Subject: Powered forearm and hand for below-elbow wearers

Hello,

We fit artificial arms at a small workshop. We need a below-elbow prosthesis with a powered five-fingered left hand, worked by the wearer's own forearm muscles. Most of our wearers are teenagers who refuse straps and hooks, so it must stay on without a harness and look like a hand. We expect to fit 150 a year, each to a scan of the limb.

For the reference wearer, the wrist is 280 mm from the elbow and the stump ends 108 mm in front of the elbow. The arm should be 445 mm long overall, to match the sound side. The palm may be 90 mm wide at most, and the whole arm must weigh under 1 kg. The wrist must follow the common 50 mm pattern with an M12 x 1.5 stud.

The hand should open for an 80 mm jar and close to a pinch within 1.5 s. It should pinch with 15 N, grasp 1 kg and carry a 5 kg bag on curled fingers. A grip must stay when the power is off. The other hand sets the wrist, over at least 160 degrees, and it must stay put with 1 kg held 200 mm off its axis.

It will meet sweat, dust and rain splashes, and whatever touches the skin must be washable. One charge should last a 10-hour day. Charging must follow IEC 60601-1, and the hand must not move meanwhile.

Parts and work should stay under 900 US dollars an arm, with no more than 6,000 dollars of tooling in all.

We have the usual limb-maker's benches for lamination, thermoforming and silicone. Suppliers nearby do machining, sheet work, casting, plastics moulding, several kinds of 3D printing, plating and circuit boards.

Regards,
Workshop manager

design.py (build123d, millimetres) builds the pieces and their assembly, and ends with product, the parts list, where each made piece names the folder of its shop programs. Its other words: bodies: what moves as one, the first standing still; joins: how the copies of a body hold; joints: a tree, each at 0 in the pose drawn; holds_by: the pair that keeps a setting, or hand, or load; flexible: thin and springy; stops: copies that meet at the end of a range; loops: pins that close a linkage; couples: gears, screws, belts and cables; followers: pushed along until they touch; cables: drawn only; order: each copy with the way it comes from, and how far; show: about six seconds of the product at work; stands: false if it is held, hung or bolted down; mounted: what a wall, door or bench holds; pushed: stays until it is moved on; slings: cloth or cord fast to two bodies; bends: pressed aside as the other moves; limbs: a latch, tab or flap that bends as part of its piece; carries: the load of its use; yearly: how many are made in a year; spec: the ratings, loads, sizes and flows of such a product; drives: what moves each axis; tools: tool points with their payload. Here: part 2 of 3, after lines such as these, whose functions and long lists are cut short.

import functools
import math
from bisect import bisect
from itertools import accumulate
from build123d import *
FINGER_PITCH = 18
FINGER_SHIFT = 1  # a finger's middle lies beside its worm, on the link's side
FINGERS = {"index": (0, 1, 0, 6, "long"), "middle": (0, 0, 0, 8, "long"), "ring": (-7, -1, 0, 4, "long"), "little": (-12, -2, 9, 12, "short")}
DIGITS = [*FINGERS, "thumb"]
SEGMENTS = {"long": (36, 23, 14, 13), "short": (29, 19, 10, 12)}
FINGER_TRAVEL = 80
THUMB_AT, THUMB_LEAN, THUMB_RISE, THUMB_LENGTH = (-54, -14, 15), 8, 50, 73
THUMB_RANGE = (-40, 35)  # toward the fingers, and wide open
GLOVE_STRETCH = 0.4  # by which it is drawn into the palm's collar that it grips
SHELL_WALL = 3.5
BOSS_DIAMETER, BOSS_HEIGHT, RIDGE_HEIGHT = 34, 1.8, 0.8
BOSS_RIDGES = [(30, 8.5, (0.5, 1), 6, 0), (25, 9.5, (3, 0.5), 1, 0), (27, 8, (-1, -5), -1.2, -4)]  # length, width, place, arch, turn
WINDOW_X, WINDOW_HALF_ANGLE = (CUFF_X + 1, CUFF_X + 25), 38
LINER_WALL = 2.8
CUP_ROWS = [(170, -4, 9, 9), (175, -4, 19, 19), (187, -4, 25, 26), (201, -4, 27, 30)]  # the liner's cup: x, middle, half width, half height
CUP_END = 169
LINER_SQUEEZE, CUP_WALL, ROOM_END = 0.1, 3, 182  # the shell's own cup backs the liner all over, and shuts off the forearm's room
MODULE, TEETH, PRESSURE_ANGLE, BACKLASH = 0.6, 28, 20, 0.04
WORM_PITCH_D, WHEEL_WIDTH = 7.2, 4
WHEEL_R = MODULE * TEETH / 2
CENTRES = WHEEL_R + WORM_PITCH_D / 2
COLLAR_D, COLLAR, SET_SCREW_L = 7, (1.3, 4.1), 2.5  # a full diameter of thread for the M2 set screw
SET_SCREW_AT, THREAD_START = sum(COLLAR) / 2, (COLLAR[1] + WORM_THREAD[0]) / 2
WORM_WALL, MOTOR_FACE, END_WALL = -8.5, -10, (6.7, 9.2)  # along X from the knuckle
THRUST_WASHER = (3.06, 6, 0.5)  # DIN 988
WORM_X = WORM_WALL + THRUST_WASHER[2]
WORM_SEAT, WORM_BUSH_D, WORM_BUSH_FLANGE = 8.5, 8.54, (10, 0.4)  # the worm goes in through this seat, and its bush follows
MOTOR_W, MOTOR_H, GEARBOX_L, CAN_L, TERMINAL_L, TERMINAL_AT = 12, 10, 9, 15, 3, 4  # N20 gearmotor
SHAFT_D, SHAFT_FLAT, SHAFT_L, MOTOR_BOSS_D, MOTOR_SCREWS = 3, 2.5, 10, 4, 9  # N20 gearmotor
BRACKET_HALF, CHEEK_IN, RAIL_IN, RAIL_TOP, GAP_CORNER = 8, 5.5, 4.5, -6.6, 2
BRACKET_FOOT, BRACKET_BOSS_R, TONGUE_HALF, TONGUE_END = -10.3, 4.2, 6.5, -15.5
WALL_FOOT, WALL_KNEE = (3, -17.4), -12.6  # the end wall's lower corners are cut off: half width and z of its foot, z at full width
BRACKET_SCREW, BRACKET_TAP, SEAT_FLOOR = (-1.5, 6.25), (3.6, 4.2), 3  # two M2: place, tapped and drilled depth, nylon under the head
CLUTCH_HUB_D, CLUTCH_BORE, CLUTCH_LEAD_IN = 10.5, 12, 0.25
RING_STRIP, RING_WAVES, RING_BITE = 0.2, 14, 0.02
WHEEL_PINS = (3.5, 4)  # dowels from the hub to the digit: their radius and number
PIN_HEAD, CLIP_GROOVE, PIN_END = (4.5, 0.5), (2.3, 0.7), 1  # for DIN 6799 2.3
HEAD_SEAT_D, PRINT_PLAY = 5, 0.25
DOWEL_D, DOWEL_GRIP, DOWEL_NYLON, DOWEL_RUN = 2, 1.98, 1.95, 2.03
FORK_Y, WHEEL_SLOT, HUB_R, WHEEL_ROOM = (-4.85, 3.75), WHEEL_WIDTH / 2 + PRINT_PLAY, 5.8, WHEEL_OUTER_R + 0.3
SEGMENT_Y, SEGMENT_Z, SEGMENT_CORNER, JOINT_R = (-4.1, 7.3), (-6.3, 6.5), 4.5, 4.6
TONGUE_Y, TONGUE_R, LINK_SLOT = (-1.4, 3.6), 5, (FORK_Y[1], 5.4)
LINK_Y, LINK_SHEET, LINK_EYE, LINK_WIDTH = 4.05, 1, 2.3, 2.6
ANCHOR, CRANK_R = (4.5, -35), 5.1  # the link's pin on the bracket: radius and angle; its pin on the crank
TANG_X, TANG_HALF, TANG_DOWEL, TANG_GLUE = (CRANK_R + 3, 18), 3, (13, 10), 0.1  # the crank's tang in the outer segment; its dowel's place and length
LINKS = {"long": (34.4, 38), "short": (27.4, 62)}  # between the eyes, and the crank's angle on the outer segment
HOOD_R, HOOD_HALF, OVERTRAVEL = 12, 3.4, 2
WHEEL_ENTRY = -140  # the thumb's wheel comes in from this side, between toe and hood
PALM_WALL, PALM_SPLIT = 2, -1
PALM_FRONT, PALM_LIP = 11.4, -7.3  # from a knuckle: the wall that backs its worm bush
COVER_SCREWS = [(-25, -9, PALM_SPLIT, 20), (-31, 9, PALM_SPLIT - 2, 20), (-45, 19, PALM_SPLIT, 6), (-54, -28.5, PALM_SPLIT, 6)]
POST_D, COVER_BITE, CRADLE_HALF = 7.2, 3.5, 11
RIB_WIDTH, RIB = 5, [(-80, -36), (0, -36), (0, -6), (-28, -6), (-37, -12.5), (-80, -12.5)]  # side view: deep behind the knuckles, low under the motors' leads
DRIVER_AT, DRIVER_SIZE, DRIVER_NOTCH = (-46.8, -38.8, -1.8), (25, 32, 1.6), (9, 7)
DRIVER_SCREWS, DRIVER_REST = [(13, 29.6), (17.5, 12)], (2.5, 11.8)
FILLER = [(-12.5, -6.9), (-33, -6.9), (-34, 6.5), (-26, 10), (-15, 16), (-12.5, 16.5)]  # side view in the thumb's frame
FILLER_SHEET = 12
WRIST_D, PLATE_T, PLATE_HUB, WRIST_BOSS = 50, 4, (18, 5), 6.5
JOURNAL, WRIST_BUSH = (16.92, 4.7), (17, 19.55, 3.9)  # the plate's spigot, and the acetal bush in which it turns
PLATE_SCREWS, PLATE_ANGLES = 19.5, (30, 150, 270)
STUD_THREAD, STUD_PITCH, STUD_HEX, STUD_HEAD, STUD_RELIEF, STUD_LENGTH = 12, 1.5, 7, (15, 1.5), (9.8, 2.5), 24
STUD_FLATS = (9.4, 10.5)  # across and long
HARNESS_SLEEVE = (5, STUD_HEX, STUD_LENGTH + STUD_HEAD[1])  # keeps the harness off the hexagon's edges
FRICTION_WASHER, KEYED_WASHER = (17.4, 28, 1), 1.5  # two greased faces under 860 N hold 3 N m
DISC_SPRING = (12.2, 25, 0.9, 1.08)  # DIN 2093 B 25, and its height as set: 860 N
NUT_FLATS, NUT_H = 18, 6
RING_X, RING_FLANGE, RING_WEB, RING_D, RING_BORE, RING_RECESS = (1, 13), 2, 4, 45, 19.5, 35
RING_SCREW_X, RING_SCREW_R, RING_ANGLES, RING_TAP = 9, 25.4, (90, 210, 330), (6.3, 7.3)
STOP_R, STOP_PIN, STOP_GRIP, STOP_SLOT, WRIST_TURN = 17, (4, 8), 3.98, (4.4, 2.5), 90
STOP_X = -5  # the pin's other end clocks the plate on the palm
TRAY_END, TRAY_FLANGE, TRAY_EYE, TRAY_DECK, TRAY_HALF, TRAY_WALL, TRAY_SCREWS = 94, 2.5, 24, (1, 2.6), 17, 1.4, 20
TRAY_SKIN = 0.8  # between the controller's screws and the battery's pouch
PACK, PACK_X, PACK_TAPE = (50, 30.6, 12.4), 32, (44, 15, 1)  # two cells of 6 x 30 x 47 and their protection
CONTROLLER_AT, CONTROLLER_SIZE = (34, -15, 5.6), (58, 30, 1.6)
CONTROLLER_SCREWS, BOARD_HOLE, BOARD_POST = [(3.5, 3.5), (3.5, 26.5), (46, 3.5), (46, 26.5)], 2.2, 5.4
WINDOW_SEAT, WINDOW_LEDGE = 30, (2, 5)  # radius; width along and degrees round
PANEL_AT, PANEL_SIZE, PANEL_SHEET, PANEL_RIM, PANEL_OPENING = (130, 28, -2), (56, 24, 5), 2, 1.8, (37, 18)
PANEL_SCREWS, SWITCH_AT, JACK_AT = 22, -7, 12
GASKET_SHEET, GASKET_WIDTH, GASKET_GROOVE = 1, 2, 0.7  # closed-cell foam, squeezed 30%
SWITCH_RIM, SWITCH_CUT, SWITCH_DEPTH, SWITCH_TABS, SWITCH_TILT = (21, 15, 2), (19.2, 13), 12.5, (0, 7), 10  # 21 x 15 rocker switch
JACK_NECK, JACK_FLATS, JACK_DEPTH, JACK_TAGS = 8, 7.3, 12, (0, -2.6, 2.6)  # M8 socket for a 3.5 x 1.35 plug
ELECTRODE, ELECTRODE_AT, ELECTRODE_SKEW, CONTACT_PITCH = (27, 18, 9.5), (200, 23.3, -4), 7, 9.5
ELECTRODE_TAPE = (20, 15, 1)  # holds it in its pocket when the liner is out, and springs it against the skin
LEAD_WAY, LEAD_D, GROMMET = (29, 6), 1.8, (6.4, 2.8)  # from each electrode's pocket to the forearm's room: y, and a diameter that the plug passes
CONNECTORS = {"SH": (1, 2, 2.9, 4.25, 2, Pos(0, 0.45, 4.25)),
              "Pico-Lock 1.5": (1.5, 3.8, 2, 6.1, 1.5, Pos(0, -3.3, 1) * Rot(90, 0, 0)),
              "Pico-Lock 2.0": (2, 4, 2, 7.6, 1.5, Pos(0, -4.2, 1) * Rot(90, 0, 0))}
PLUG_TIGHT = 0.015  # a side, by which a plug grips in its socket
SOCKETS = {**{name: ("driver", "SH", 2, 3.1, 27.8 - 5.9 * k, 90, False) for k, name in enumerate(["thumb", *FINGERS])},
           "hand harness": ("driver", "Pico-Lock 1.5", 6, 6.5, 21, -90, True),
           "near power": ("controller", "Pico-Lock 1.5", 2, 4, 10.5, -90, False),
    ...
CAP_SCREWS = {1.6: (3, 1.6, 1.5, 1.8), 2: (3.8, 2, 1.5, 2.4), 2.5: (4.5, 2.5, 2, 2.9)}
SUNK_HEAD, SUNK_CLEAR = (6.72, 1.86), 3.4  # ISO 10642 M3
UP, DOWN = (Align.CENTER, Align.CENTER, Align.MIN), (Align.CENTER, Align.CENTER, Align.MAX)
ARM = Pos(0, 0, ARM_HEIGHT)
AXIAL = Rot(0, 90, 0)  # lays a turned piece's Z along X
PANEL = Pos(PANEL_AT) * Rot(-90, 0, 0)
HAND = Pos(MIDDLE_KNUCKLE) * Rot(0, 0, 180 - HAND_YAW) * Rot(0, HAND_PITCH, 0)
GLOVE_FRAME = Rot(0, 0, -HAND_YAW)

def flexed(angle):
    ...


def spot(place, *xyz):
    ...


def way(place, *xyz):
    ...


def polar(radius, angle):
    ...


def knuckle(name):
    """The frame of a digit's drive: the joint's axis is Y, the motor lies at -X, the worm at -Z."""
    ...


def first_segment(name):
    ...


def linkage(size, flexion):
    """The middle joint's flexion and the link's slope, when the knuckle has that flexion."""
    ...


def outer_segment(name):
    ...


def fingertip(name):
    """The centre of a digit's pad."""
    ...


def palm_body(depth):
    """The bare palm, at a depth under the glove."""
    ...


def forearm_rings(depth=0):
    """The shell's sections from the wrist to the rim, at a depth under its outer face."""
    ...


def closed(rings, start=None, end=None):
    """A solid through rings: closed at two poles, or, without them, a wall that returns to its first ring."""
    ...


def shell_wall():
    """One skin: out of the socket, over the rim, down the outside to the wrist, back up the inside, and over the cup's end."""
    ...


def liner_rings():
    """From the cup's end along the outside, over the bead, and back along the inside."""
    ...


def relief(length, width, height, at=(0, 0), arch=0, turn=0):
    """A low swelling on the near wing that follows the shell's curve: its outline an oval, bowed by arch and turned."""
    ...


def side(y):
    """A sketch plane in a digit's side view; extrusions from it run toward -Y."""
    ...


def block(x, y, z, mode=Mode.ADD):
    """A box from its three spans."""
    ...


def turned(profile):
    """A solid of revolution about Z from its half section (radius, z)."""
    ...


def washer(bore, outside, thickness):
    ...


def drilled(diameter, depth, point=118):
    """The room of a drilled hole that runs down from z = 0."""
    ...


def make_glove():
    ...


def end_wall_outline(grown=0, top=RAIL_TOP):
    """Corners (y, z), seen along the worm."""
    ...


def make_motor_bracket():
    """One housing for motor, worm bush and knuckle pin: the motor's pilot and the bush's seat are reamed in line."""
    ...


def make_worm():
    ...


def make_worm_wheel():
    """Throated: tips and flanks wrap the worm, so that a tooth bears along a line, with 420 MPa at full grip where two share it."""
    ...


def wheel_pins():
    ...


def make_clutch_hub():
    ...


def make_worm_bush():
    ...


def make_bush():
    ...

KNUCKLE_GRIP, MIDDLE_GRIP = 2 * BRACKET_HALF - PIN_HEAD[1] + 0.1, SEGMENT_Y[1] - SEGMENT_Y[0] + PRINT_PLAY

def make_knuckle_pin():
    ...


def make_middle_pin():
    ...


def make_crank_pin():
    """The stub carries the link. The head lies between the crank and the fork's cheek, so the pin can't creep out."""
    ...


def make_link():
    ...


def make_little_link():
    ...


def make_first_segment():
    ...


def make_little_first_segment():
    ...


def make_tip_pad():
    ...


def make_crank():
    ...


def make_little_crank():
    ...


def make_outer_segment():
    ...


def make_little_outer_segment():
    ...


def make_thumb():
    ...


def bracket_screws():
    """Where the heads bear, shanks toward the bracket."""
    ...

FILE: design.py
@functools.cache
def drive_pocket(high=30):
    """The room of one drive in the palm: open above, with its seat and its screw holes."""
    half, wide, play = FINGER_PITCH / 2 + 0.05, MOTOR_W / 2 + 0.2, PRINT_PLAY
    can, floor, front = MOTOR_FACE - GEARBOX_L, -CENTRES - MOTOR_H / 2 - play, END_WALL[1] + WORM_BUSH_FLANGE[1] + play
    with BuildPart() as pocket:
        block((MOTOR_FACE - play, front), (-half, half), (BRACKET_FOOT, high))
        block((0, PALM_FRONT), (-half, half), (PALM_LIP, high))
        block((MOTOR_FACE - play, WORM_WALL + play), (-TONGUE_HALF - play, TONGUE_HALF + play), (TONGUE_END - play, high))
        block((can - play, MOTOR_FACE + play), (-wide, wide), (floor, high))
        with BuildSketch(Plane.YZ.offset(can)):
            with Locations((0, floor)):
                RectangleRounded(2 * wide, high - floor, 4, align=(Align.CENTER, Align.MIN))
        extrude(amount=-CAN_L - play)
        block((can - CAN_L - TERMINAL_L - play, can), (-TERMINAL_AT - 0.6, TERMINAL_AT + 0.6), (-CENTRES - 2.8, high))
        with BuildSketch(Plane.YZ.offset(WORM_WALL)):  # the worm's grease trough
            with Locations((0, -CENTRES)):
                Circle(trough := WORM_PITCH_D / 2 + MODULE + 0.35)
                Rectangle(2 * trough, CENTRES, align=(Align.CENTER, Align.MIN))
        extrude(amount=END_WALL[0] - WORM_WALL)
        block((WORM_WALL, WORM_WALL + 1.9), (-wide, wide), (-CENTRES - 1.8, 0))  # the motor screws' heads
        with BuildSketch(Plane.YZ.offset(END_WALL[0] - play)):
            Polygon(*end_wall_outline(play, 0), align=None)
        extrude(amount=front - END_WALL[0] + play)
        with Locations(*bracket_screws()):
            Cylinder(CAP_SCREWS[2][3] / 2, SEAT_FLOOR + 1, align=DOWN)
            Cylinder(CAP_SCREWS[2][0] / 2 + 0.2, 12, align=UP)
    return pocket.part


def lane(name):
    """The strip of the palm's width that belongs to one finger."""
    return -FINGER_PITCH / 2 - 0.05 - 9 * (name == "little"), FINGER_PITCH / 2 + 0.05 + 9 * (name == "index")


def clear_knuckles():
    """Opens the palm's front for the fingers, and its sides for the heads and clips of the outer pins."""
    for name in FINGERS:
        with Locations(knuckle(name)):
            block((PALM_FRONT, 60), lane(name), (-30, 30), Mode.SUBTRACT)
            block((MOTOR_FACE, 60), lane(name), (PALM_LIP, 30), Mode.SUBTRACT)
            if name in ("middle", "ring"):  # the glove's web dips in where the next finger stands further back
                block((END_WALL[0] + 1, 60), (lane(name)[0], -WORM_BUSH_FLANGE[0] / 2 - 0.5), (-30, 30), Mode.SUBTRACT)


def round_arm(angle, x, radius):
    """A place round the wrist's axis, with Z outward; 0 degrees is +y and 90 is up."""
    return Rot(angle - 90, 0, 0) * Pos(x, 0, radius)


def plate_screws():
    return [round_arm(angle, 0, PLATE_SCREWS) * AXIAL for angle in PLATE_ANGLES]


def driver_screws():
    return [HAND * Pos(DRIVER_AT) * Pos(x, y, 0) for x, y in DRIVER_SCREWS]


def cover_screws():
    """Where the posts of back and cover meet, shanks toward the cover. The post under the thumb's motor reaches down below the parting."""
    return [HAND * Pos(x, y, z) * Rot(180, 0, 0) for x, y, z, _ in COVER_SCREWS]


def cover_screw_heads(*lengths):
    return [place * Pos(0, 0, length - COVER_BITE) for place, (*_, length) in zip(cover_screws(), COVER_SCREWS) if length in lengths or not lengths]


def make_palm_back():
    with BuildPart() as room:
        add(palm_body(PALM_WALL))
        block((-PLATE_T - WRIST_BOSS, 40), (-50, 50), (-50, 50), Mode.SUBTRACT)
        for name in FINGERS:  # solid under the knuckles
            with Locations(knuckle(name)):
                block((MOTOR_FACE + 0.5, 50), lane(name), (-30, 30), Mode.SUBTRACT)
        with BuildSketch(*[Plane(HAND * side(FINGER_PITCH * (0.5 - k)).location) for k in range(len(FINGERS) - 1)]):  # ribs between the motors
            Polygon(*RIB, align=None)
        extrude(amount=RIB_WIDTH / 2, both=True, mode=Mode.SUBTRACT)
        with Locations(*cover_screws()):
            Cylinder(POST_D / 2, 60, mode=Mode.SUBTRACT)
        with Locations(*driver_screws()):
            Cylinder(BOARD_POST / 2, 40, align=DOWN, mode=Mode.SUBTRACT)
        with Locations(HAND * Pos(DRIVER_AT) * Pos(DRIVER_REST)):
            Cylinder(2, 40, align=DOWN, mode=Mode.SUBTRACT)
    with BuildPart() as lid:
        with Locations(HAND):
            block((-90, 60), (-70, 50), (PALM_SPLIT, 60))
        block((-PLATE_T - WRIST_BOSS, 40), (-70, 70), (-70, 70), Mode.SUBTRACT)
        block((-PLATE_T, 40), (-70, 70), (-70, 70))
    with BuildPart() as collar:  # the glove is stretched over it, and so turns with the hand
        add(palm_body(-GLOVE_STRETCH))
        block((-PLATE_T - WRIST_BOSS, -PLATE_T), (-50, 50), (-50, 50), Mode.INTERSECT)
    with BuildPart() as back:
        add(palm_body(0))
        add(collar.part)
        add(room.part, mode=Mode.SUBTRACT)
        add(lid.part, mode=Mode.SUBTRACT)
        clear_knuckles()
        with Locations(*map(knuckle, FINGERS)):
            add(drive_pocket(), mode=Mode.SUBTRACT)
        with Locations(Pos(-PLATE_T, 0, 0) * AXIAL):  # pilot for the wrist plate's hub, and the harness's way
            add(turned([(0, 0), (PLATE_HUB[0] / 2 + 0.7, 0), (PLATE_HUB[0] / 2 + 0.2, -0.5), (PLATE_HUB[0] / 2 + 0.2, -WRIST_BOSS - 1), (0, -WRIST_BOSS - 1)]), mode=Mode.SUBTRACT)
        with Locations(*[p * Pos(0, 0, -PLATE_T) for p in plate_screws()]):
            Cylinder(2, 5.2, align=DOWN, mode=Mode.SUBTRACT)
        with Locations(round_arm(90, -PLATE_T, STOP_R) * AXIAL):
            Cylinder(STOP_PIN[0] / 2 + PRINT_PLAY, 0.6 - STOP_X - PLATE_T, align=DOWN, mode=Mode.SUBTRACT)
        with Locations(*driver_screws()):
            Cylinder(1.5, 5.2, align=DOWN, mode=Mode.SUBTRACT)
        with Locations(*cover_screws()):
            Cylinder(POST_D / 2 + 0.2, 10, align=DOWN, mode=Mode.SUBTRACT)
            Cylinder(CAP_SCREWS[2.5][3] / 2, 20, align=UP, mode=Mode.SUBTRACT)
        with Locations(*cover_screw_heads()):
            Cylinder(CAP_SCREWS[2.5][0] / 2 + 0.25, 40, align=UP, mode=Mode.SUBTRACT)
    return back.part


def make_palm_cover():
    rear = MOTOR_FACE - GEARBOX_L - 2.5
    with BuildPart() as room:
        add(palm_body(PALM_WALL))
        with Locations(*cover_screws()):
            Cylinder(POST_D / 2 - 0.3, 80, mode=Mode.SUBTRACT)
        with Locations(knuckle("thumb")):  # the cradle's sides rise to the palm
            block((rear, END_WALL[0]), (-CRADLE_HALF, CRADLE_HALF), (BRACKET_FOOT, 30), Mode.SUBTRACT)
    with BuildPart() as cradle:
        with BuildSketch(Plane.YZ.offset(PALM_FRONT)):
            with Locations((0, floor := WALL_FOOT[1] - 1.6)):
                RectangleRounded(2 * CRADLE_HALF, BRACKET_FOOT + 1.3 - floor, 2, align=(Align.CENTER, Align.MIN))
        extrude(amount=rear - PALM_FRONT)
        with BuildSketch(Plane.XY.offset(floor)):
            with Locations((PALM_FRONT, 0)):
                RectangleRounded(PALM_FRONT - rear + 5, 2 * CRADLE_HALF + 0.2, 3.5, align=(Align.MAX, Align.CENTER))
        extrude(amount=-floor, mode=Mode.INTERSECT)
    with BuildPart() as cover:
        add(palm_body(0))
        add(room.part, mode=Mode.SUBTRACT)
        with Locations(knuckle("thumb")):
            add(cradle.part)
            add(drive_pocket(), mode=Mode.SUBTRACT)
        split(bisect_by=Plane(HAND * Pos(0, 0, PALM_SPLIT)), keep=Keep.TOP)
        with Locations(cover_screws()[1]):
            Cylinder(POST_D / 2 - 0.3, PALM_SPLIT - COVER_SCREWS[1][2], align=DOWN)
        block((-PLATE_T - WRIST_BOSS - 0.2, 60), (-70, 70), (-70, 70), Mode.SUBTRACT)
        for name in FINGERS:  # its front edge stops the fingers
            with Locations(knuckle(name) * flexed(FINGER_TRAVEL + OVERTRAVEL)):
                block((-30, 40), lane(name), (-60, SEGMENT_Z[1] + 0.1), Mode.SUBTRACT)
            with Locations(knuckle(name) * Rot(90, 0, 0)):
                Cylinder(WHEEL_ROOM + 0.2, WHEEL_WIDTH + 1, mode=Mode.SUBTRACT)
        with Locations(*cover_screws()):
            Cylinder(1.75, 4.6, align=DOWN, mode=Mode.SUBTRACT)
    return cover.part


def make_hand_filler():
    """Soft ball of the thumb: it stands on the thumb's motor and shuts the slot over it."""
    with BuildPart() as filler:
        with BuildSketch():
            Polygon(*FILLER[::-1], align=None)
        extrude(amount=FILLER_SHEET)
    return filler.part


def countersink(depth):
    """The room of an ISO 10642 M3 screw whose head's top lies at z = 0."""
    head = SUNK_HEAD[0] / 2
    return turned([(0, 2), (head, 2), (head, 0), (SUNK_CLEAR / 2, SUNK_CLEAR / 2 - head), (SUNK_CLEAR / 2, -depth), (0, -depth)])


def plate_profile():
    bore, rim, hub, back = STUD_THREAD / 2, WRIST_D / 2, PLATE_HUB[0] / 2, -PLATE_T - PLATE_HUB[1]
    journal, long = JOURNAL[0] / 2, JOURNAL[1]
    return [(bore, long), (journal - 0.4, long), (journal, long - 0.4), (journal, 0), (rim - 0.5, 0), (rim, -0.5), (rim, 0.5 - PLATE_T), (rim - 0.5, -PLATE_T), (hub, -PLATE_T),
            (hub, back + 0.5), (hub - 0.5, back), (bore, back)]


def make_wrist_plate():
    with BuildPart() as plate:
        with Locations(AXIAL):
            add(turned(plate_profile()))
        with Locations(*plate_screws()):
            add(countersink(PLATE_T), mode=Mode.SUBTRACT)
        with Locations(round_arm(90, 0, STOP_R) * AXIAL):
            Cylinder(STOP_GRIP / 2, PLATE_T, align=DOWN, mode=Mode.SUBTRACT)
    return plate.part


def stud_profile():
    (head, high), (neck, wide), r = STUD_HEAD, STUD_RELIEF, STUD_THREAD / 2
    return [(0, high), (head / 2 - 0.3, high), (head / 2, high - 0.3), (head / 2, 0), (neck / 2, 0), (neck / 2, -wide), (r, -wide), (r, 1 - STUD_LENGTH), (r - 1, -STUD_LENGTH), (0, -STUD_LENGTH)]


def make_wrist_stud():
    """M12 x 1.5. A key in the hexagon screws it home; the harness runs through afterwards. The flats drive the keyed washer."""
    with BuildPart() as stud:
        add(turned(stud_profile()))
        with BuildSketch():
            RegularPolygon(STUD_HEX / 2, 6, major_radius=False)
        extrude(amount=STUD_LENGTH, both=True, mode=Mode.SUBTRACT)
        with BuildSketch(Plane.XY.offset(-STUD_LENGTH)):
            Circle(STUD_THREAD)
            Rectangle(3 * STUD_THREAD, STUD_FLATS[0], mode=Mode.SUBTRACT)
        extrude(amount=STUD_FLATS[1], mode=Mode.SUBTRACT)
    return stud.part


def make_friction_washer():
    return washer(*FRICTION_WASHER)


def make_wrist_bush():
    """Shut in between the two bronze washers."""
    bore, outside, long = WRIST_BUSH
    return turned([(bore / 2, 0), (outside / 2, 0), (outside / 2, long - 0.3), (outside / 2 - 0.3, long), (bore / 2, long)])


def make_keyed_washer():
    """It turns with the stud, so that the wrist's friction doesn't reach the nut."""
    bore, outside = STUD_THREAD + 0.2, FRICTION_WASHER[1]
    with BuildPart() as part:
        Cylinder(outside / 2, KEYED_WASHER, align=UP)
        with BuildSketch():
            Circle(bore / 2)
            Rectangle(outside, STUD_FLATS[0] + 0.2, mode=Mode.INTERSECT)
        extrude(amount=KEYED_WASHER, mode=Mode.SUBTRACT)
    return part.part


def ring_profile():
    (front, rear), bore, rim, body, recess = RING_X, RING_BORE / 2, WRIST_D / 2, RING_D / 2, RING_RECESS / 2
    return [(bore + 0.4, front), (rim - 0.4, front), (rim, front + 0.4), (rim, front + RING_FLANGE), (body, front + RING_FLANGE), (body, rear - 0.5), (body - 0.5, rear),
            (recess, rear), (recess, front + RING_WEB), (bore, front + RING_WEB), (bore, front + 0.4)]


def stop_arc():
    """The angles of the slot's two end centres: the pin meets the ends at a quarter turn each way."""
    half = WRIST_TURN - math.degrees((STOP_SLOT[0] - STOP_PIN[0]) / 2 / STOP_R)
    return 90 - half, 90 + half


def ring_screws():
    return [round_arm(angle, RING_SCREW_X, RING_SCREW_R) for angle in RING_ANGLES]


def tray_screws():
    return [Pos(RING_X[1], s * TRAY_SCREWS, 0) * AXIAL for s in (-1, 1)]


def make_wrist_ring():
    with BuildPart() as ring:
        with Locations(AXIAL):
            add(turned(ring_profile()))
        with BuildSketch(Plane.YZ.offset(RING_X[0])):
            SlotArc(Edge.make_circle(STOP_R, start_angle=stop_arc()[0], end_angle=stop_arc()[1]), STOP_SLOT[0])
        extrude(amount=STOP_SLOT[1], mode=Mode.SUBTRACT)
        with Locations(*ring_screws()):  # M3
            Cylinder(1.5, 10, align=DOWN, mode=Mode.SUBTRACT)
        with Locations(*tray_screws()):  # M2.5
            add(drilled(2.05, RING_TAP[1]), mode=Mode.SUBTRACT)
            Cylinder(1.25, RING_TAP[0], align=DOWN, mode=Mode.SUBTRACT)
    return ring.part


def controller_screws():
    return [Pos(CONTROLLER_AT) * Pos(x, y, 0) for x, y in CONTROLLER_SCREWS]


def make_tray():
    front, (under, top), inside = RING_X[1], TRAY_DECK, TRAY_HALF - TRAY_WALL
    with BuildPart() as tray:
        with BuildSketch(side(TRAY_HALF)):
            Polygon((front, -PACK[2]), (PACK_X + PACK[0], -PACK[2]), (TRAY_END, under - 2), (TRAY_END, top), (PACK_X, top), (front, top + 9), align=None)
        extrude(amount=2 * TRAY_HALF)
        block((PACK_X, TRAY_END), (-inside, inside), (-20, under), Mode.SUBTRACT)  # the battery's pocket
        block((front, PACK_X - TRAY_WALL), (-inside, inside), (-20, 20), Mode.SUBTRACT)  # the harness rises here
        block((front, TRAY_END), (-inside, inside), (top, 20), Mode.SUBTRACT)
        with BuildSketch(Plane.YZ.offset(front)):
            Circle(RING_D / 2 - 0.1)
            Circle(TRAY_EYE / 2, mode=Mode.SUBTRACT)
        extrude(amount=TRAY_FLANGE)
        with Locations(*tray_screws()):
            Cylinder(CAP_SCREWS[2.5][3] / 2, TRAY_FLANGE, align=UP, mode=Mode.SUBTRACT)
        with Locations(*controller_screws()):
            Cylinder(BOARD_POST / 2, CONTROLLER_AT[2] - top, align=DOWN)
            Cylinder(1.5, CONTROLLER_AT[2] - under - TRAY_SKIN, align=DOWN, mode=Mode.SUBTRACT)
    return tray.part


@functools.cache
def forearm_body(depth):
    """The forearm as a full solid, at a depth under the shell's outer face."""
    return closed(forearm_rings(depth), (-12, 0, 0), (262, 0, 30))


def window_sector(inward, ledge=(0, 0)):
    """The room over the window's seat, or with a ledge that of the opening under it."""
    (start, end), half = WINDOW_X, WINDOW_HALF_ANGLE - ledge[1]
    with BuildPart() as sector:
        with BuildSketch(Plane(Plane.XZ.location * Rot(half, 0, 0))):
            Polygon((start + ledge[0], inward), (end - ledge[0], inward), (end - ledge[0], 40), (start + ledge[0], 40), align=None)
        revolve(axis=Axis.X, revolution_arc=-2 * half)
    return sector.part


def electrodes():
    """On the skin face, Z toward the limb."""
    x, y, z = ELECTRODE_AT
    return [Pos(x, s * y, z) * Rot(0, 0, s * ELECTRODE_SKEW) * Rot(s * 90, 0, 0) for s in (-1, 1)]


def lead_ways():
    """Where each electrode's lead enters the forearm's room, Z toward the electrode."""
    return [Pos(ROOM_END, s * LEAD_WAY[0], ELECTRODE_AT[2]) * AXIAL for s in (-1, 1)]


def panel_screws():
    return [PANEL * Pos(s * PANEL_SCREWS, 0, 0) for s in (-1, 1)]


def make_shell():
    length, width, corner = PANEL_SIZE
    with BuildPart() as panel_boss:
        with BuildSketch(Plane(PANEL).offset(-PANEL_SHEET - 5.5)):
            RectangleRounded(length + 4.4, width + 4.4, corner + 2.2)
        extrude(amount=20)
        add(forearm_body(SHELL_WALL / 2), mode=Mode.INTERSECT)
    with BuildPart() as shell:
        add(shell_wall())
        add(panel_boss.part)
        add(relief(BOSS_DIAMETER, BOSS_DIAMETER, BOSS_HEIGHT))
        for length_, width_, at, arch, turn in BOSS_RIDGES:
            add(relief(length_, width_, BOSS_HEIGHT + RIDGE_HEIGHT, at, arch, turn))
        split(bisect_by=Plane.YZ.offset(RING_X[0] + RING_FLANGE), keep=Keep.TOP)
        with Locations(AXIAL):
            seat, mouth = RING_D / 2 + 0.1, RING_X[0] + RING_FLANGE
            add(turned([(0, mouth), (seat + 0.6, mouth), (seat, mouth + 0.6), (seat, RING_X[1] + 2 * TRAY_FLANGE), (0, RING_X[1] + 2 * TRAY_FLANGE)]), mode=Mode.SUBTRACT)
        with Locations(*ring_screws()):
            add(countersink(6), mode=Mode.SUBTRACT)
        add(window_sector(WINDOW_SEAT), mode=Mode.SUBTRACT)
        add(window_sector(20, WINDOW_LEDGE), mode=Mode.SUBTRACT)
        with BuildSketch(Plane(PANEL).offset(-PANEL_SHEET)):
            RectangleRounded(length + 0.4, width + 0.4, corner + 0.2)
        extrude(amount=20, mode=Mode.SUBTRACT)
        extrude(Plane(PANEL).offset(-PANEL_SHEET) * gasket_outline(0.2), amount=-GASKET_GROOVE, mode=Mode.SUBTRACT)
        with BuildSketch(Plane(PANEL)):
            RectangleRounded(*PANEL_OPENING, 2)
            with GridLocations(2 * PANEL_SCREWS, 0, 2, 1):
                Circle(1.75)
        extrude(amount=-10, mode=Mode.SUBTRACT)
        with BuildSketch(*[Plane(place).offset(-ELECTRODE[2] - ELECTRODE_TAPE[2]) for place in electrodes()]):  # blind pockets in the cup's wall
            RectangleRounded(ELECTRODE[0] + 0.6, ELECTRODE[1] + 0.6, 4.3)
        extrude(amount=ELECTRODE[2] + 4, mode=Mode.SUBTRACT)
        with Locations(*lead_ways()):
            Cylinder(LEAD_WAY[1] / 2, 14, mode=Mode.SUBTRACT)
    return shell.part


def gasket_outline(grown=0):
    length, width, corner = PANEL_SIZE
    with BuildSketch() as outline:
        for by, mode in (grown, Mode.ADD), (-GASKET_WIDTH - grown, Mode.SUBTRACT):
            RectangleRounded(length + 2 * by, width + 2 * by, corner + by, mode=mode)
    return outline.sketch


def make_panel_gasket():
    with BuildPart() as gasket:
        extrude(gasket_outline(), amount=GASKET_SHEET)
    return gasket.part


def make_lamp_window():
    with BuildPart() as window:
        add(window_sector(WINDOW_SEAT, (0.3, 0.6)))
        add(forearm_body(0), mode=Mode.INTERSECT)
    return window.part


def make_switch_panel():
    """A shallow tub, flush with the shell, so that the rocker isn't knocked."""
    length, width, corner = PANEL_SIZE
    with BuildPart() as panel:
        with BuildSketch(Plane.XY.offset(-PANEL_SHEET)):
            RectangleRounded(length, width, corner)
        extrude(amount=15)
        with Locations(PANEL.inverse()):
            add(forearm_body(0), mode=Mode.INTERSECT)
        with BuildSketch():
            RectangleRounded(length - 2 * PANEL_RIM, width - 2 * PANEL_RIM, corner - PANEL_RIM)
        extrude(amount=15, mode=Mode.SUBTRACT)
        with BuildSketch():
            with Locations((JACK_AT, 0)):
                Circle(JACK_NECK / 2 + 0.1)
            Rectangle(length, JACK_FLATS + 0.2, mode=Mode.INTERSECT)
            with Locations((SWITCH_AT, 0)):
                Rectangle(SWITCH_CUT[0] + 0.2, SWITCH_CUT[1])
            with GridLocations(2 * PANEL_SCREWS, 0, 2, 1):
                Circle(CAP_SCREWS[2.5][3] / 2)
        extrude(amount=-PANEL_SHEET, mode=Mode.SUBTRACT)
    return panel.part


def make_liner():
    outside, inside = liner_rings()
    with BuildPart() as liner:
        add(closed(outside + inside, (CUP_END, 0, CUP_ROWS[0][1]), (CUP_END + LINER_WALL, 0, CUP_ROWS[0][1])))
        with BuildSketch(*[Plane(place).offset(4) for place in electrodes()]):  # windows that grip the electrodes
            RectangleRounded(ELECTRODE[0] - 0.4, ELECTRODE[1] - 0.4, 3.8)
        extrude(amount=-14, mode=Mode.SUBTRACT)
    return liner.part


def driver_outline():
    (x, y, _), (wide, deep) = DRIVER_SIZE, DRIVER_NOTCH
    return [(0, 0), (x, 0), (x, y - deep), (x - wide, y - deep), (x - wide, y), (0, y)]


def controller_outline():
    x, y, _ = CONTROLLER_SIZE
    return [(0, 0), (x, 0), (x, y), (0, y)]


def board(outline, thickness, holes):
    with BuildPart() as part:
        with BuildSketch() as sketch:
            Polygon(*outline, align=None)
            fillet(sketch.vertices(), 1)
        extrude(amount=thickness)
        with Locations(*holes):
            Hole(BOARD_HOLE / 2)
    return part.part


def make_driver_board():
    return board(driver_outline(), DRIVER_SIZE[2], DRIVER_SCREWS)


def make_controller_board():
    return board(controller_outline(), CONTROLLER_SIZE[2], CONTROLLER_SCREWS)


# Bought pieces


def hexagon_socket(top, key, depth):
    with BuildSketch(Plane.XY.offset(top)) as socket:
        RegularPolygon(key / 2, 6, major_radius=False)
    extrude(socket.sketch, amount=-depth, mode=Mode.SUBTRACT)


def make_cap_screw(d, length):
    head, high, key, _ = CAP_SCREWS[d]
    with BuildPart() as screw:
        add(turned([(0, high), (head / 2 - d / 10, high), (head / 2, high - d / 10), (head / 2, 0), (d / 2, 0), (d / 2, d / 8 - length), (d / 2 - d / 8, -length), (0, -length)]))
        hexagon_socket(high, key, 0.55 * d)
    return screw.part


def make_countersunk_screw():
    with BuildPart() as screw:
        add(turned([(0, 0), (SUNK_HEAD[0] / 2, 0), (1.5, -SUNK_HEAD[1]), (1.5, -7.7), (1.2, -8), (0, -8)]))
        hexagon_socket(0, 2, 1.3)
    return screw.part


def make_set_screw():
    with BuildPart() as screw:
        add(turned([(0, 0), (1, 0), (1, 0.25 - SET_SCREW_L), (0.75, -SET_SCREW_L), (0, -SET_SCREW_L)]))
        hexagon_socket(0, 0.9, 0.8)
    return screw.part


def make_insert(d, length):
    return turned([(d / 2, 0), (d / 2 + 0.5, 0), (d / 2 + 0.5, -length), (d / 2, -length)])


def make_dowel(d, length):
    return turned([(0, 0), (0.4 * d, 0), (d / 2, d / 10), (d / 2, length - d / 10), (0.4 * d, length), (0, length)])


def make_clip():
    with BuildPart() as clip:
        with BuildSketch():
            Circle(3)
            Circle(CLIP_GROOVE[0] / 2, mode=Mode.SUBTRACT)
            Polygon((0, -0.97), (0.7, -0.97), (3, -1.3), (3, 1.3), (0.7, 0.97), (0, 0.97), align=None, mode=Mode.SUBTRACT)
        extrude(amount=0.6)
    return clip.part


def make_nut():
    with BuildPart() as nut:
        with BuildSketch():
            RegularPolygon(NUT_FLATS / 2, 6, major_radius=False)
        extrude(amount=NUT_H)
        add(turned([(STUD_THREAD / 2, 0), (NUT_FLATS / 2, 0), (10.5, 1.2), (10.5, NUT_H - 1.2), (NUT_FLATS / 2, NUT_H), (STUD_THREAD / 2, NUT_H)]), mode=Mode.INTERSECT)
    return nut.part


def make_disc_spring():
    bore, outside, thick, high = DISC_SPRING
    return turned([(outside / 2, 0), (outside / 2, thick), (bore / 2, high), (bore / 2, high - thick)])


def make_gearmotor():
    with BuildPart() as motor:
        Box(MOTOR_W, MOTOR_H, 1.5, align=DOWN)
        with Locations((0, 0, 1 - GEARBOX_L)):
            Box(MOTOR_W, MOTOR_H, 1, align=DOWN)
        with Locations(*[(s * (MOTOR_W / 2 - 1.1), s * (1.1 - MOTOR_H / 2), 0) for s in (-1, 1)]):  # posts between the plates
            Cylinder(1, GEARBOX_L, align=DOWN)
        with Locations(*[(s * 1.8, s * 1.8, 0.8 - GEARBOX_L) for s in (-1, 1)]):  # middle gears
            Cylinder(2.9, 3.65, align=UP)
        Cylinder(MOTOR_BOSS_D / 2, 0.8, align=UP)
        Cylinder(SHAFT_D / 2 + 0.03, 4, mode=Mode.SUBTRACT)
        with GridLocations(MOTOR_SCREWS, 0, 2, 1):
            Cylinder(0.8, 4, mode=Mode.SUBTRACT)
        with BuildSketch(Plane.XY.offset(-GEARBOX_L)):
            Circle(MOTOR_W / 2)
            Rectangle(MOTOR_W + 1, MOTOR_H, mode=Mode.INTERSECT)
        extrude(amount=-CAN_L)
        with Locations((0, 0, -GEARBOX_L - CAN_L)):
            Cylinder(2.5, 1, align=DOWN)
            with GridLocations(2 * TERMINAL_AT, 0, 2, 1):
                Box(0.4, 1.8, TERMINAL_L, align=DOWN)
    return motor.part


def make_gearmotor_shaft():
    with BuildPart() as shaft:
        add(turned([(0, -4.5), (3.6, -4.5), (3.6, -1.55), (SHAFT_D / 2, -1.55), (SHAFT_D / 2, SHAFT_L), (0, SHAFT_L)]))
        block((-SHAFT_D, SHAFT_D), (SHAFT_FLAT - SHAFT_D / 2, SHAFT_D), (1, SHAFT_L), Mode.SUBTRACT)
    return shaft.part


def make_battery():
    with BuildPart() as pack:
        Box(*PACK, align=(Align.MIN, Align.CENTER, Align.MAX))
        fillet(pack.edges().filter_by(Axis.X), 2)
    return pack.part


def make_tape(length, width, thickness):
    with BuildPart() as tape:
        Box(length, width, thickness, align=UP)
    return tape.part


def make_tolerance_ring():
    """As fitted: its waves stand on the hub and press into the wheel's bore."""
    low, high, pitch = CLUTCH_HUB_D / 2 - RING_BITE, CLUTCH_BORE / 2 + RING_BITE - RING_STRIP, 358 / RING_WAVES
    inside = [(r, pitch * (k + share)) for k in range(RING_WAVES) for r, share in ((low, 0), (low, 0.1), (high, 0.4), (high, 0.6), (low, 0.9))] + [(low, pitch * RING_WAVES)]
    with BuildPart() as ring:
        with BuildSketch():
            Polygon(*[polar(r + RING_STRIP, angle) for r, angle in inside], *[polar(r, angle) for r, angle in inside[::-1]], align=None)
        extrude(amount=WHEEL_WIDTH / 2, both=True)
    return ring.part


def make_electrode():
    with BuildPart() as case:
        with BuildSketch():
            RectangleRounded(*ELECTRODE[:2], 4)
        extrude(amount=-ELECTRODE[2])
        chamfer(case.edges().filter_by(Plane.XY), 0.6)
    return case.part


def make_electrode_contact():
    with BuildPart() as contact:
        with BuildSketch():
            SlotOverall(12, 4.4, rotation=90)
        extrude(amount=0.8)
        fillet(contact.edges().group_by(Axis.Z)[-1], 0.6)
    return contact.part


def make_switch():
    (length, width, rim), (cut_l, cut_w) = SWITCH_RIM, SWITCH_CUT
    with BuildPart() as housing:
        with BuildSketch():
            RectangleRounded(length, width, 1)
        extrude(amount=rim)
        chamfer(housing.edges().group_by(Axis.Z)[-1], 0.5)
        Box(cut_l - 0.3, cut_w - 0.3, SWITCH_DEPTH, align=DOWN)
        with BuildSketch(Plane.XZ):  # snap wedges
            Polygon((cut_l / 2 - 0.2, -1.4), (cut_l / 2 - 0.2, -8), (cut_l / 2 + 0.55, -2.9), align=None)
            mirror(about=Plane.YZ)
        extrude(amount=2.9, both=True)
        with Locations((0, 0, -4.6)):
            Box(cut_l - 2.3, cut_w - 1.7, 10, align=UP, mode=Mode.SUBTRACT)
        with Locations(Pos(0, 0, rim / 2) * Rot(90, 0, 0)):
            Cylinder(0.65, cut_w - 0.8, mode=Mode.SUBTRACT)
        with Locations(*[(x, 0, -SWITCH_DEPTH) for x in SWITCH_TABS]):
            Box(0.8, 4.8, 7.5, align=DOWN)
    return housing.part

def make_rocker():
    r, rise = SWITCH_CUT[0] / 2 - 1.3, math.tan(math.radians(SWITCH_TILT))
    with BuildPart() as rocker:
        with BuildSketch(Plane.XZ):
            Circle(r)
            Polygon((0, 1.3), (-r, 1.3 + r * rise), (-r, -2), (r, -2), (r, 1.3 + r * rise), align=None, mode=Mode.INTERSECT)
        extrude(amount=SWITCH_CUT[1] / 2 - 1, both=True)
        Cylinder(0.6, SWITCH_CUT[1] - 0.9, rotation=(90, 0, 0))
    return rocker.part


def make_charge_socket():
    with BuildPart() as body:
        Cylinder(JACK_NECK / 2, JACK_DEPTH, align=DOWN)
        Box(JACK_NECK, JACK_FLATS, 2 * JACK_DEPTH, mode=Mode.INTERSECT)
        add(turned([(0, 0), (5.1, 0), (5.1, 1), (4.6, 1.5), (0, 1.5)]))
        with Locations((0, 0, -7.5)):
            add(washer(1.3, 3.9, 9), mode=Mode.SUBTRACT)
        with Locations(*[(0, y, -JACK_DEPTH) for y in JACK_TAGS]):
            Box(1.6, 0.3, 5, align=DOWN)
    return body.part


def make_charge_socket_nut():
    with BuildPart() as nut:
        with BuildSketch():
            RegularPolygon(5, 6, major_radius=False, rotation=30)
            Circle(JACK_NECK / 2, mode=Mode.SUBTRACT)
        extrude(amount=-2)
    return nut.part


def plug_nose(kind, pins, tight=0):
    """What enters the socket, from the mouth at z = 0 down; a corner is cut off as a key."""
    pitch, ends, thick, long, *_ = CONNECTORS[kind]
    x, y = (pitch * pins + ends) / 2 - 0.6 + tight, thick / 2 - 0.4 + tight
    with BuildPart() as nose:
        with BuildSketch():
            Polygon((-x, -y), (x, -y), (x, y - 0.5), (x - 0.5, y), (-x, y), align=None)
        extrude(amount=-0.7 * long)
    return nose.part


def make_socket(kind, pins):
    pitch, ends, thick, long, *_ = CONNECTORS[kind]
    with BuildPart() as socket:
        Box(pitch * pins + ends, thick, long, align=DOWN)
        add(plug_nose(kind, pins), mode=Mode.SUBTRACT)
    return socket.part


def make_plug(kind, pins):
    pitch, ends, thick, _, grip, _ = CONNECTORS[kind]
    with BuildPart() as plug:
        Box(pitch * pins + ends - 0.2, thick - 0.2, grip, align=UP)
        add(plug_nose(kind, pins, PLUG_TIGHT))
    return plug.part


# Places in the product


def across(y, x=0, z=0):
    """In a digit's side view, with Z toward -Y."""
    return Pos(x, y, z) * Rot(90, 0, 0)


def flexion(name):
    return THUMB_RISE if name == "thumb" else FINGERS[name][3]


def size_of(name):
    return SEGMENTS[FINGERS[name][4]]


def socket_place(name):
    """The mouth of a socket, Z toward its plug's leads."""
    board_, kind, _, x, y, angle, under = SOCKETS[name]
    origin, thick = (HAND * Pos(DRIVER_AT), DRIVER_SIZE[2]) if board_ == "driver" else (Pos(CONTROLLER_AT), CONTROLLER_SIZE[2])
    return ARM * origin * Pos(x, y, 0 if under else thick) * Rot(0, 0, angle) * Rot(0, 180 * under, 0) * CONNECTORS[kind][5]


KNUCKLE = {name: ARM * knuckle(name) for name in DIGITS}
FIRST = {name: ARM * first_segment(name) for name in DIGITS}
OUTER = {name: ARM * outer_segment(name) for name in FINGERS}
PAD = {name: ARM * fingertip(name) * AXIAL for name in DIGITS}
MOTOR = {name: KNUCKLE[name] * Pos(MOTOR_FACE, 0, -CENTRES) * AXIAL * Rot(0, 0, 90) for name in DIGITS}
WORM = {name: MOTOR[name] * Pos(0, 0, WORM_X - MOTOR_FACE) * Rot(0, 0, 90) for name in DIGITS}
WHEEL = {name: KNUCKLE[name] * flexed(math.degrees((WORM_X + THREAD_START) / WHEEL_R)) * across(0) for name in DIGITS}
KNUCKLE_PIN = {name: KNUCKLE[name] * across((PIN_HEAD[1] - KNUCKLE_GRIP) / 2) for name in DIGITS}
MIDDLE_PIN = {name: FIRST[name] * Pos(size_of(name)[0], SEGMENT_Y[1], 0) * Rot(-90, 0, 0) for name in FINGERS}
LINK = {name: KNUCKLE[name] * across(LINK_Y + LINK_SHEET, *tuple(polar(*ANCHOR))[:2]) * Rot(0, 0, linkage(FINGERS[name][4], flexion(name))[1]) for name in FINGERS}
CRANK = {name: LINK[name] * Pos(LINKS[FINGERS[name][4]][0], 0, -0.1) for name in FINGERS}
CLIP = {**{k + 1: KNUCKLE_PIN[name] * Pos(0, 0, -KNUCKLE_GRIP - 0.65) for k, name in enumerate(DIGITS)},
        **{k + 6: MIDDLE_PIN[name] * Pos(0, 0, -MIDDLE_GRIP - 0.65) for k, name in enumerate(FINGERS)}}
SWITCH, JACK = ARM * PANEL * Pos(SWITCH_AT, 0, 0), ARM * PANEL * Pos(JACK_AT, 0, 0)
STUD = ARM * Pos(-PLATE_T - PLATE_HUB[1], 0, 0) * Rot(0, -90, 0)
BATTERY = ARM * Pos(PACK_X + 0.2, 0, TRAY_DECK[0] - PACK_TAPE[2])
WRIST_STACK = list(accumulate([0, FRICTION_WASHER[2] + RING_WEB, KEYED_WASHER, DISC_SPRING[3]]))  # washer, washer, spring, nut
LEADS = {"Motor": DIGITS, "Charger": ["charger"], "Electrode": ["near electrode", "far electrode"], "Harness": ["hand harness"], "Power": ["near power", "far power"], "Serial": ["serial"],
         "Battery": ["battery"], "Switch": ["switch"]}
SOCKET = {name: f"{kind} socket-{k + 1}" for kind, names in LEADS.items() for k, name in enumerate(names)}
PLUG = {name: copy.replace("socket", "plug") for name, copy in SOCKET.items()}

if __name__ == "__main__":
    def copies(piece, places):
        return [place * piece for place in places]

    def connectors(make, kind):
        return copies(make(*SOCKETS[LEADS[kind][0]][1:3]), map(socket_place, LEADS[kind]))

    LONG = [name for name in FINGERS if name != "little"]
    assembly = Compound(children=[
        ARM * GLOVE_FRAME * make_glove(),  # Glove-1
        ARM * make_shell(),  # Shell-1
        ARM * make_liner(),  # Liner-1
        ARM * make_lamp_window(),  # Lamp window-1
        ARM * make_palm_back(),  # Palm back-1
        ARM * make_palm_cover(),  # Palm cover-1
        KNUCKLE["thumb"] * across(FILLER_SHEET / 2) * make_hand_filler(),  # Hand filler-1
        *copies(make_first_segment(), [FIRST[name] for name in LONG]),  # First segment
        FIRST["little"] * make_little_first_segment(),  # Little first segment-1
        *copies(make_outer_segment(), [OUTER[name] for name in LONG]),  # Outer segment
        OUTER["little"] * make_little_outer_segment(),  # Little outer segment-1
        *copies(make_link(), [LINK[name] for name in LONG]),  # Link
        LINK["little"] * make_little_link(),  # Little link-1
        FIRST["thumb"] * make_thumb(),  # Thumb-1
        *copies(make_crank(), [OUTER[name] * across(TONGUE_Y[1]) for name in LONG]),  # Crank
        OUTER["little"] * across(TONGUE_Y[1]) * make_little_crank(),  # Little crank-1
        *copies(make_dowel(DOWEL_D, TANG_DOWEL[1]), [place * across(FINGER_SHIFT + TANG_DOWEL[1] / 2, TANG_DOWEL[0]) for place in OUTER.values()]),  # Crank dowel
        *copies(make_tip_pad(), PAD.values()),  # Tip pad
        *copies(make_motor_bracket(), KNUCKLE.values()),  # Motor bracket
        *copies(make_gearmotor(), MOTOR.values()),  # Gearmotor
        *copies(make_gearmotor_shaft(), [place * Pos(0, 0, MOTOR_FACE - WORM_X) * Rot(0, 0, 90) for place in WORM.values()]),  # Gearmotor shaft
        *copies(make_cap_screw(1.6, 3), [place * Pos(s * MOTOR_SCREWS / 2, 0, WORM_WALL - MOTOR_FACE) for place in MOTOR.values() for s in (-1, 1)]),  # Motor screw
        *copies(make_worm(), WORM.values()),  # Worm
        *copies(make_set_screw(), [place * Pos(SHAFT_D / 2 - SHAFT_FLAT - SET_SCREW_L, 0, SET_SCREW_AT) * Rot(0, -90, 0) for place in WORM.values()]),  # Set screw
        *copies(washer(*THRUST_WASHER), [place * Pos(0, 0, -THRUST_WASHER[2]) for place in WORM.values()]),  # Thrust washer
        *copies(make_worm_bush(), [place * Pos(END_WALL[1], 0, -CENTRES) * AXIAL for place in KNUCKLE.values()]),  # Worm bush
        *copies(make_worm_wheel(), WHEEL.values()),  # Worm wheel
        *copies(make_tolerance_ring(), [place * across(0) for place in FIRST.values()]),  # Tolerance ring
        *copies(make_clutch_hub(), [place * across(0) for place in FIRST.values()]),  # Clutch hub
        *copies(make_dowel(DOWEL_D, 8), [place * across(FORK_Y[1], p.X, p.Y) for place in FIRST.values() for p in wheel_pins()]),  # Wheel dowel
        *copies(make_dowel(DOWEL_D, 4), [LINK[name] * Pos(0, 0, LINK_Y + LINK_SHEET - BRACKET_HALF) for name in FINGERS]),  # Anchor dowel
        *copies(make_crank_pin(), CRANK.values()),  # Crank pin
        *copies(bush := make_bush(), [place * Pos(0, s * CHEEK_IN, 0) * Rot(s * 90, 0, 0) for place in KNUCKLE.values() for s in (-1, 1)]),  # Bush
        *copies(bush, [place * Pos(0, y, 0) * Rot(-s * 90, 0, 0) for place in OUTER.values() for s, y in zip((-1, 1), TONGUE_Y)]),  # Bush
        *copies(make_knuckle_pin(), KNUCKLE_PIN.values()),  # Knuckle pin
        *copies(make_middle_pin(), MIDDLE_PIN.values()),  # Middle pin
        *copies(make_clip(), CLIP.values()),  # Clip
        *copies(screw_m2 := make_cap_screw(2, 6), [place * screw for place in KNUCKLE.values() for screw in bracket_screws()]),  # Screw M2
        *copies(screw_m2, [ARM * place * Pos(0, 0, DRIVER_SIZE[2]) for place in driver_screws()]),  # Screw M2
        *copies(make_cap_screw(2, 5), [ARM * place * Pos(0, 0, CONTROLLER_SIZE[2]) for place in controller_screws()]),  # Controller screw
        *copies(make_insert(2, 3), [ARM * place for place in driver_screws() + controller_screws()]),  # Insert M2
        *copies(make_cap_screw(2.5, 6), [ARM * place for place in cover_screw_heads(6) + panel_screws()]),  # Screw M2.5
        *copies(make_cap_screw(2.5, 20), [ARM * place for place in cover_screw_heads(20)]),  # Cover screw
        *copies(make_insert(2.5, 4), [ARM * place for place in cover_screws()] + [ARM * place * Pos(0, 0, -PANEL_SHEET) for place in panel_screws()]),  # Insert M2.5
        *copies(make_countersunk_screw(), [ARM * place for place in plate_screws() + ring_screws()]),  # Screw M3
        *copies(make_insert(3, 4), [ARM * place * Pos(0, 0, -PLATE_T) for place in plate_screws()]),  # Insert M3
        ARM * make_wrist_plate(),  # Wrist plate-1
        STUD * make_wrist_stud(),  # Wrist stud-1
        STUD * Pos(0, 0, -STUD_LENGTH) * washer(*HARNESS_SLEEVE),  # Harness sleeve-1
        ARM * round_arm(90, STOP_X, STOP_R) * AXIAL * make_dowel(*STOP_PIN),  # Stop pin-1
        ARM * AXIAL * make_friction_washer(),  # Friction washer-1
        ARM * Pos(WRIST_STACK[1], 0, 0) * AXIAL * make_keyed_washer(),  # Keyed washer-1
        ARM * make_wrist_ring(),  # Wrist ring-1
        ARM * Pos(RING_X[0] + (RING_WEB - WRIST_BUSH[2]) / 2, 0, 0) * AXIAL * make_wrist_bush(),  # Wrist bush-1
        ARM * Pos(WRIST_STACK[2], 0, 0) * AXIAL * make_disc_spring(),  # Disc spring-1
        ARM * Pos(WRIST_STACK[3], 0, 0) * AXIAL * make_nut(),  # Wrist nut-1
        ARM * make_tray(),  # Tray-1
        *copies(make_cap_screw(2.5, 8), [ARM * place * Pos(0, 0, TRAY_FLANGE) for place in tray_screws()]),  # Tray screw
        BATTERY * make_battery(),  # Battery-1
        BATTERY * Pos(PACK[0] / 2, 0, 0) * make_tape(*PACK_TAPE),  # Foam tape-1
        ARM * HAND * Pos(DRIVER_AT) * make_driver_board(),  # Driver board-1
        ARM * Pos(CONTROLLER_AT) * make_controller_board(),  # Controller board-1
        ARM * PANEL * make_switch_panel(),  # Switch panel-1
        ARM * PANEL * Pos(0, 0, -PANEL_SHEET - GASKET_GROOVE) * make_panel_gasket(),  # Panel gasket-1
        SWITCH * make_switch(),  # Switch-1
        SWITCH * Pos(0, 0, SWITCH_RIM[2] / 2) * Rot(0, -SWITCH_TILT, 0) * make_rocker(),  # Rocker-1
        JACK * make_charge_socket(),  # Charge jack-1
        JACK * Pos(0, 0, -PANEL_SHEET) * make_charge_socket_nut(),  # Charge jack nut-1
        *copies(make_electrode(), [ARM * place for place in electrodes()]),  # Electrode
        *copies(make_electrode_contact(), [ARM * place * Pos(k * CONTACT_PITCH, 0, 0) for place in electrodes() for k in (-1, 0, 1)]),  # Electrode contact
        *copies(make_tape(*ELECTRODE_TAPE), [ARM * place * Pos(0, 0, -ELECTRODE[2] - ELECTRODE_TAPE[2]) for place in electrodes()]),  # Electrode tape
        *copies(washer(LEAD_D, *GROMMET), [ARM * place for place in lead_ways()]),  # Lead grommet
        *connectors(make_socket, "Motor"),  # Motor socket
        *connectors(make_plug, "Motor"),  # Motor plug
        *connectors(make_socket, "Charger"),  # Charger socket
        *connectors(make_plug, "Charger"),  # Charger plug
        *connectors(make_socket, "Electrode"),  # Electrode socket
        *connectors(make_plug, "Electrode"),  # Electrode plug
        *connectors(make_socket, "Harness"),  # Harness socket
        *connectors(make_plug, "Harness"),  # Harness plug
        *connectors(make_socket, "Power"),  # Power socket
        *connectors(make_plug, "Power"),  # Power plug
        *connectors(make_socket, "Serial"),  # Serial socket
        *connectors(make_plug, "Serial"),  # Serial plug
        *connectors(make_socket, "Battery"),  # Battery socket
        *connectors(make_plug, "Battery"),  # Battery plug
        *connectors(make_socket, "Switch"),  # Switch socket
        *connectors(make_plug, "Switch"),  # Switch plug
    ])


def at(place, *xyz):
    return [round(c, 3) for c in spot(place, *xyz or (0, 0, 0))]


def toward(place, *xyz):
    return [round(c, 5) for c in way(place, *xyz)]


def put(copies, place, direction, travel):
    return {"put": [copies] if isinstance(copies, str) else copies, "from": toward(place, *direction), "travel": travel}


def led(copy, place, *moves):
    return {"put": [copy], "path": [toward(place, *move) for move in moves]}


def numbered(piece, *numbers):
    return [f"{piece}-{k}" for k in numbers]


def parts_of(name):
    """The copies that belong to one digit."""
    k = DIGITS.index(name) + 1
    own = lambda piece: f"Little {piece.lower()}-1" if name == "little" else f"{piece}-{k}"
    pair = lambda piece, before=0: numbered(piece, before + 2 * k - 1, before + 2 * k)
    return {"first": "Thumb-1" if name == "thumb" else own("First segment"), "outer": own("Outer segment"), "link": own("Link"), "crank": own("Crank"), "wheel": f"Worm wheel-{k}",
            "cheek bushes": pair("Bush"), "tongue bushes": pair("Bush", 10), "middle clip": f"Clip-{5 + k}", "bracket screws": pair("Screw M2"), "Motor screw": pair("Motor screw"),
            "Wheel dowel": numbered("Wheel dowel", *range(WHEEL_PINS[1] * (k - 1) + 1, WHEEL_PINS[1] * k + 1)),
            **{piece: f"{piece}-{k}" for piece in ("Tip pad", "Motor bracket", "Gearmotor", "Gearmotor shaft", "Worm", "Worm bush", "Thrust washer", "Set screw", "Tolerance ring", "Clutch hub",
                                                   "Anchor dowel", "Crank pin", "Crank dowel", "Knuckle pin", "Middle pin", "Clip")}}


PARTS = {name: parts_of(name) for name in DIGITS}
ON_DRIVER = [name for name in SOCKETS if SOCKETS[name][0] == "driver"]
ON_CONTROLLER = [name for name in SOCKETS if SOCKETS[name][0] == "controller"]


def travel(name):
    return list(THUMB_RANGE)[::-1] if name == "thumb" else [-flexion(name), FINGER_TRAVEL - flexion(name)]


def digit_bodies(name):
    p = PARTS[name]
    # Only the tolerance ring holds a wheel to its digit: overloaded, it slips and the digit swings alone
    bodies = {f"{name} worm": [p["Worm"], p["Gearmotor shaft"], p["Set screw"]],
              name: [p["first"], p["wheel"], p["Tolerance ring"], p["Clutch hub"], *p["Wheel dowel"], p["Knuckle pin"], p["Clip"]]}
    if name == "thumb":
        bodies[name] += [p["Tip pad"]]
    else:
        bodies[name] += [p["Middle pin"], p["middle clip"]]
        bodies |= {f"{name} tip": [p["outer"], p["crank"], p["Crank dowel"], *p["tongue bushes"], p["Crank pin"], p["Tip pad"]], f"{name} link": [p["link"]]}
    return bodies


def digit_joins(name):
    p = PARTS[name]
    pairs = [*[(bush, p["Motor bracket"]) for bush in (*p["cheek bushes"], p["Worm bush"])], (p["Knuckle pin"], p["first"]),
             (p["Tolerance ring"], p["Clutch hub"]), (p["Tolerance ring"], p["wheel"]), *[(dowel, piece) for dowel in p["Wheel dowel"] for piece in (p["Clutch hub"], p["first"])]]
    others = [[p["Tip pad"], p["first" if name == "thumb" else "outer"], "snap"]]  # the soft pad is stretched over its bead
    if name != "thumb":
        pairs += [*[(copy, p["crank"]) for copy in (*p["tongue bushes"], p["Crank pin"], p["Crank dowel"])], (p["Crank dowel"], p["outer"]),
                  (p["Anchor dowel"], p["Motor bracket"]), (p["Middle pin"], p["first"])]
        others += [[p["crank"], p["outer"], "glue"]]
    return [[*pair, "press"] for pair in pairs] + others


def digit_joints(name):
    hinge = lambda joint, on, place, axis, **more: {"name": joint, "type": "hinge", "on": on, "moves": joint, "at": at(place), "axis": toward(place, *axis), **more}
    joints = [hinge(name, "hand", KNUCKLE[name], (0, -1, 0), range=sorted(travel(name))), hinge(f"{name} worm", "hand", MOTOR[name], (0, 0, 1))]
    if name != "thumb":
        joints += [hinge(f"{name} tip", name, OUTER[name], (0, -1, 0)), hinge(f"{name} link", "hand", LINK[name], (0, 0, 1))]
    return joints


def stall(name):
    """The part of the glove that bends with one digit."""
    # The glove is one elastic skin that folds and stretches at every joint
    root = spot(GLOVE_FRAME.inverse() * knuckle(name), 0, FINGER_SHIFT, 0)
    box = [[-120, -45, 24.5], [-24, 15, 90]] if name == "thumb" else [[-160, root.Y - FINGER_PITCH / 2, -45], [root.X - 12, root.Y + FINGER_PITCH / 2, 24]]
    return {"name": f"{name} stall", "of": "Glove-1", "box": box, "at": at(KNUCKLE[name]), "axis": toward(KNUCKLE[name], 0, -1, 0),
            "range": [min(travel(name)) - 2, max(travel(name)) + 2]}


def digit_order(name):
    """One digit with its drive, built on the bench."""
    p, k, f, number = PARTS[name], KNUCKLE[name], FIRST[name], DIGITS.index(name) + 1
    clutch = [{"put": [p["Clutch hub"]]}, put(p["Tolerance ring"], f, (0, -1, 0), 8), put(p["wheel"], f, (0, 1, 0), 8)]  # each is tried for its slip torque
    digit = [{"put": [p["first"]]}, {"group": f"{name} clutch", "steps": clutch}, put(f"@{name} clutch", f * flexed(WHEEL_ENTRY if name == "thumb" else 180), (1, 0, 0), 22),
             put(p["Wheel dowel"], f, (0, 1, 0), 15)]
    if name == "thumb":
        digit += [put(p["Tip pad"], PAD[name], (0, 0, 1), 20)]
    else:
        o = OUTER[name]
        tip = [{"put": [p["crank"]]}, *[put(bush, o, (0, s, 0), 8) for s, bush in zip((-1, 1), p["tongue bushes"])], put(p["Crank pin"], o, (0, -1, 0), 12),
               put(p["outer"], o, (1, 0, 0), 15), put(p["Crank dowel"], o, (0, 1, 0), 15), put(p["Tip pad"], PAD[name], (0, 0, 1), 20), put(p["link"], o, (0, 1, 0), 8)]
        digit += [{"group": f"{name} tip", "steps": tip}, put(f"@{name} tip", LINK[name], (1, 0, 0), 55),
                  put(p["Middle pin"], f, (0, 1, 0), 20), put(p["middle clip"], CLIP[5 + number], (-1, 0, 0), 8)]
    return {"group": f"{name} unit", "steps": [
        {"put": [p["Motor bracket"]]}, *[led(bush, k, (0, -s * 3.5, 0), (0, 0, 12)) for s, bush in zip((-1, 1), p["cheek bushes"])],
        put([p["Gearmotor"], p["Gearmotor shaft"]], k, (-1, 0, 0), 15), put(p["Motor screw"], k, (1, 0, 0), 24), put(p["Thrust washer"], k, (1, 0, 0), 22),
        put(p["Worm"], k, (1, 0, 0), 22), put(p["Worm bush"], k, (1, 0, 0), 8), put(p["Set screw"], WORM[name], (-1, 0, 0), 20),
        {"group": name, "steps": digit}, put(f"@{name}", k, (0, 0, 1), 25), put(p["Knuckle pin"], k, (0, -1, 0), 25), put(p["Clip"], CLIP[number], (-1, 0, 0), 10),
        *([] if name == "thumb" else [put(p["Anchor dowel"], k, (0, 1, 0), 8)])]}


def fit_unit(name):
    k = KNUCKLE[name]
    return [digit_order(name), put(f"@{name} unit", k, (0, 0, 1), 50), put(PARTS[name]["bracket screws"], k, (0, 0, -1), 25)]


def board_order(piece, names):
    return {"group": piece, "steps": [{"put": [f"{piece}-1"]}, *[put(SOCKET[name], socket_place(name), (0, 0, 1) if SOCKETS[name][1] == "SH" else (0, 1, 0), 10) for name in names]]}


def plug_in(*names):
    return [put(PLUG[name], socket_place(name), (0, 0, 1), 8) for name in names]


PALM, UPWARD, FROM_HAND, FROM_ELBOW = ARM * HAND, (0, 0, 1), (-1, 0, 0), (1, 0, 0)
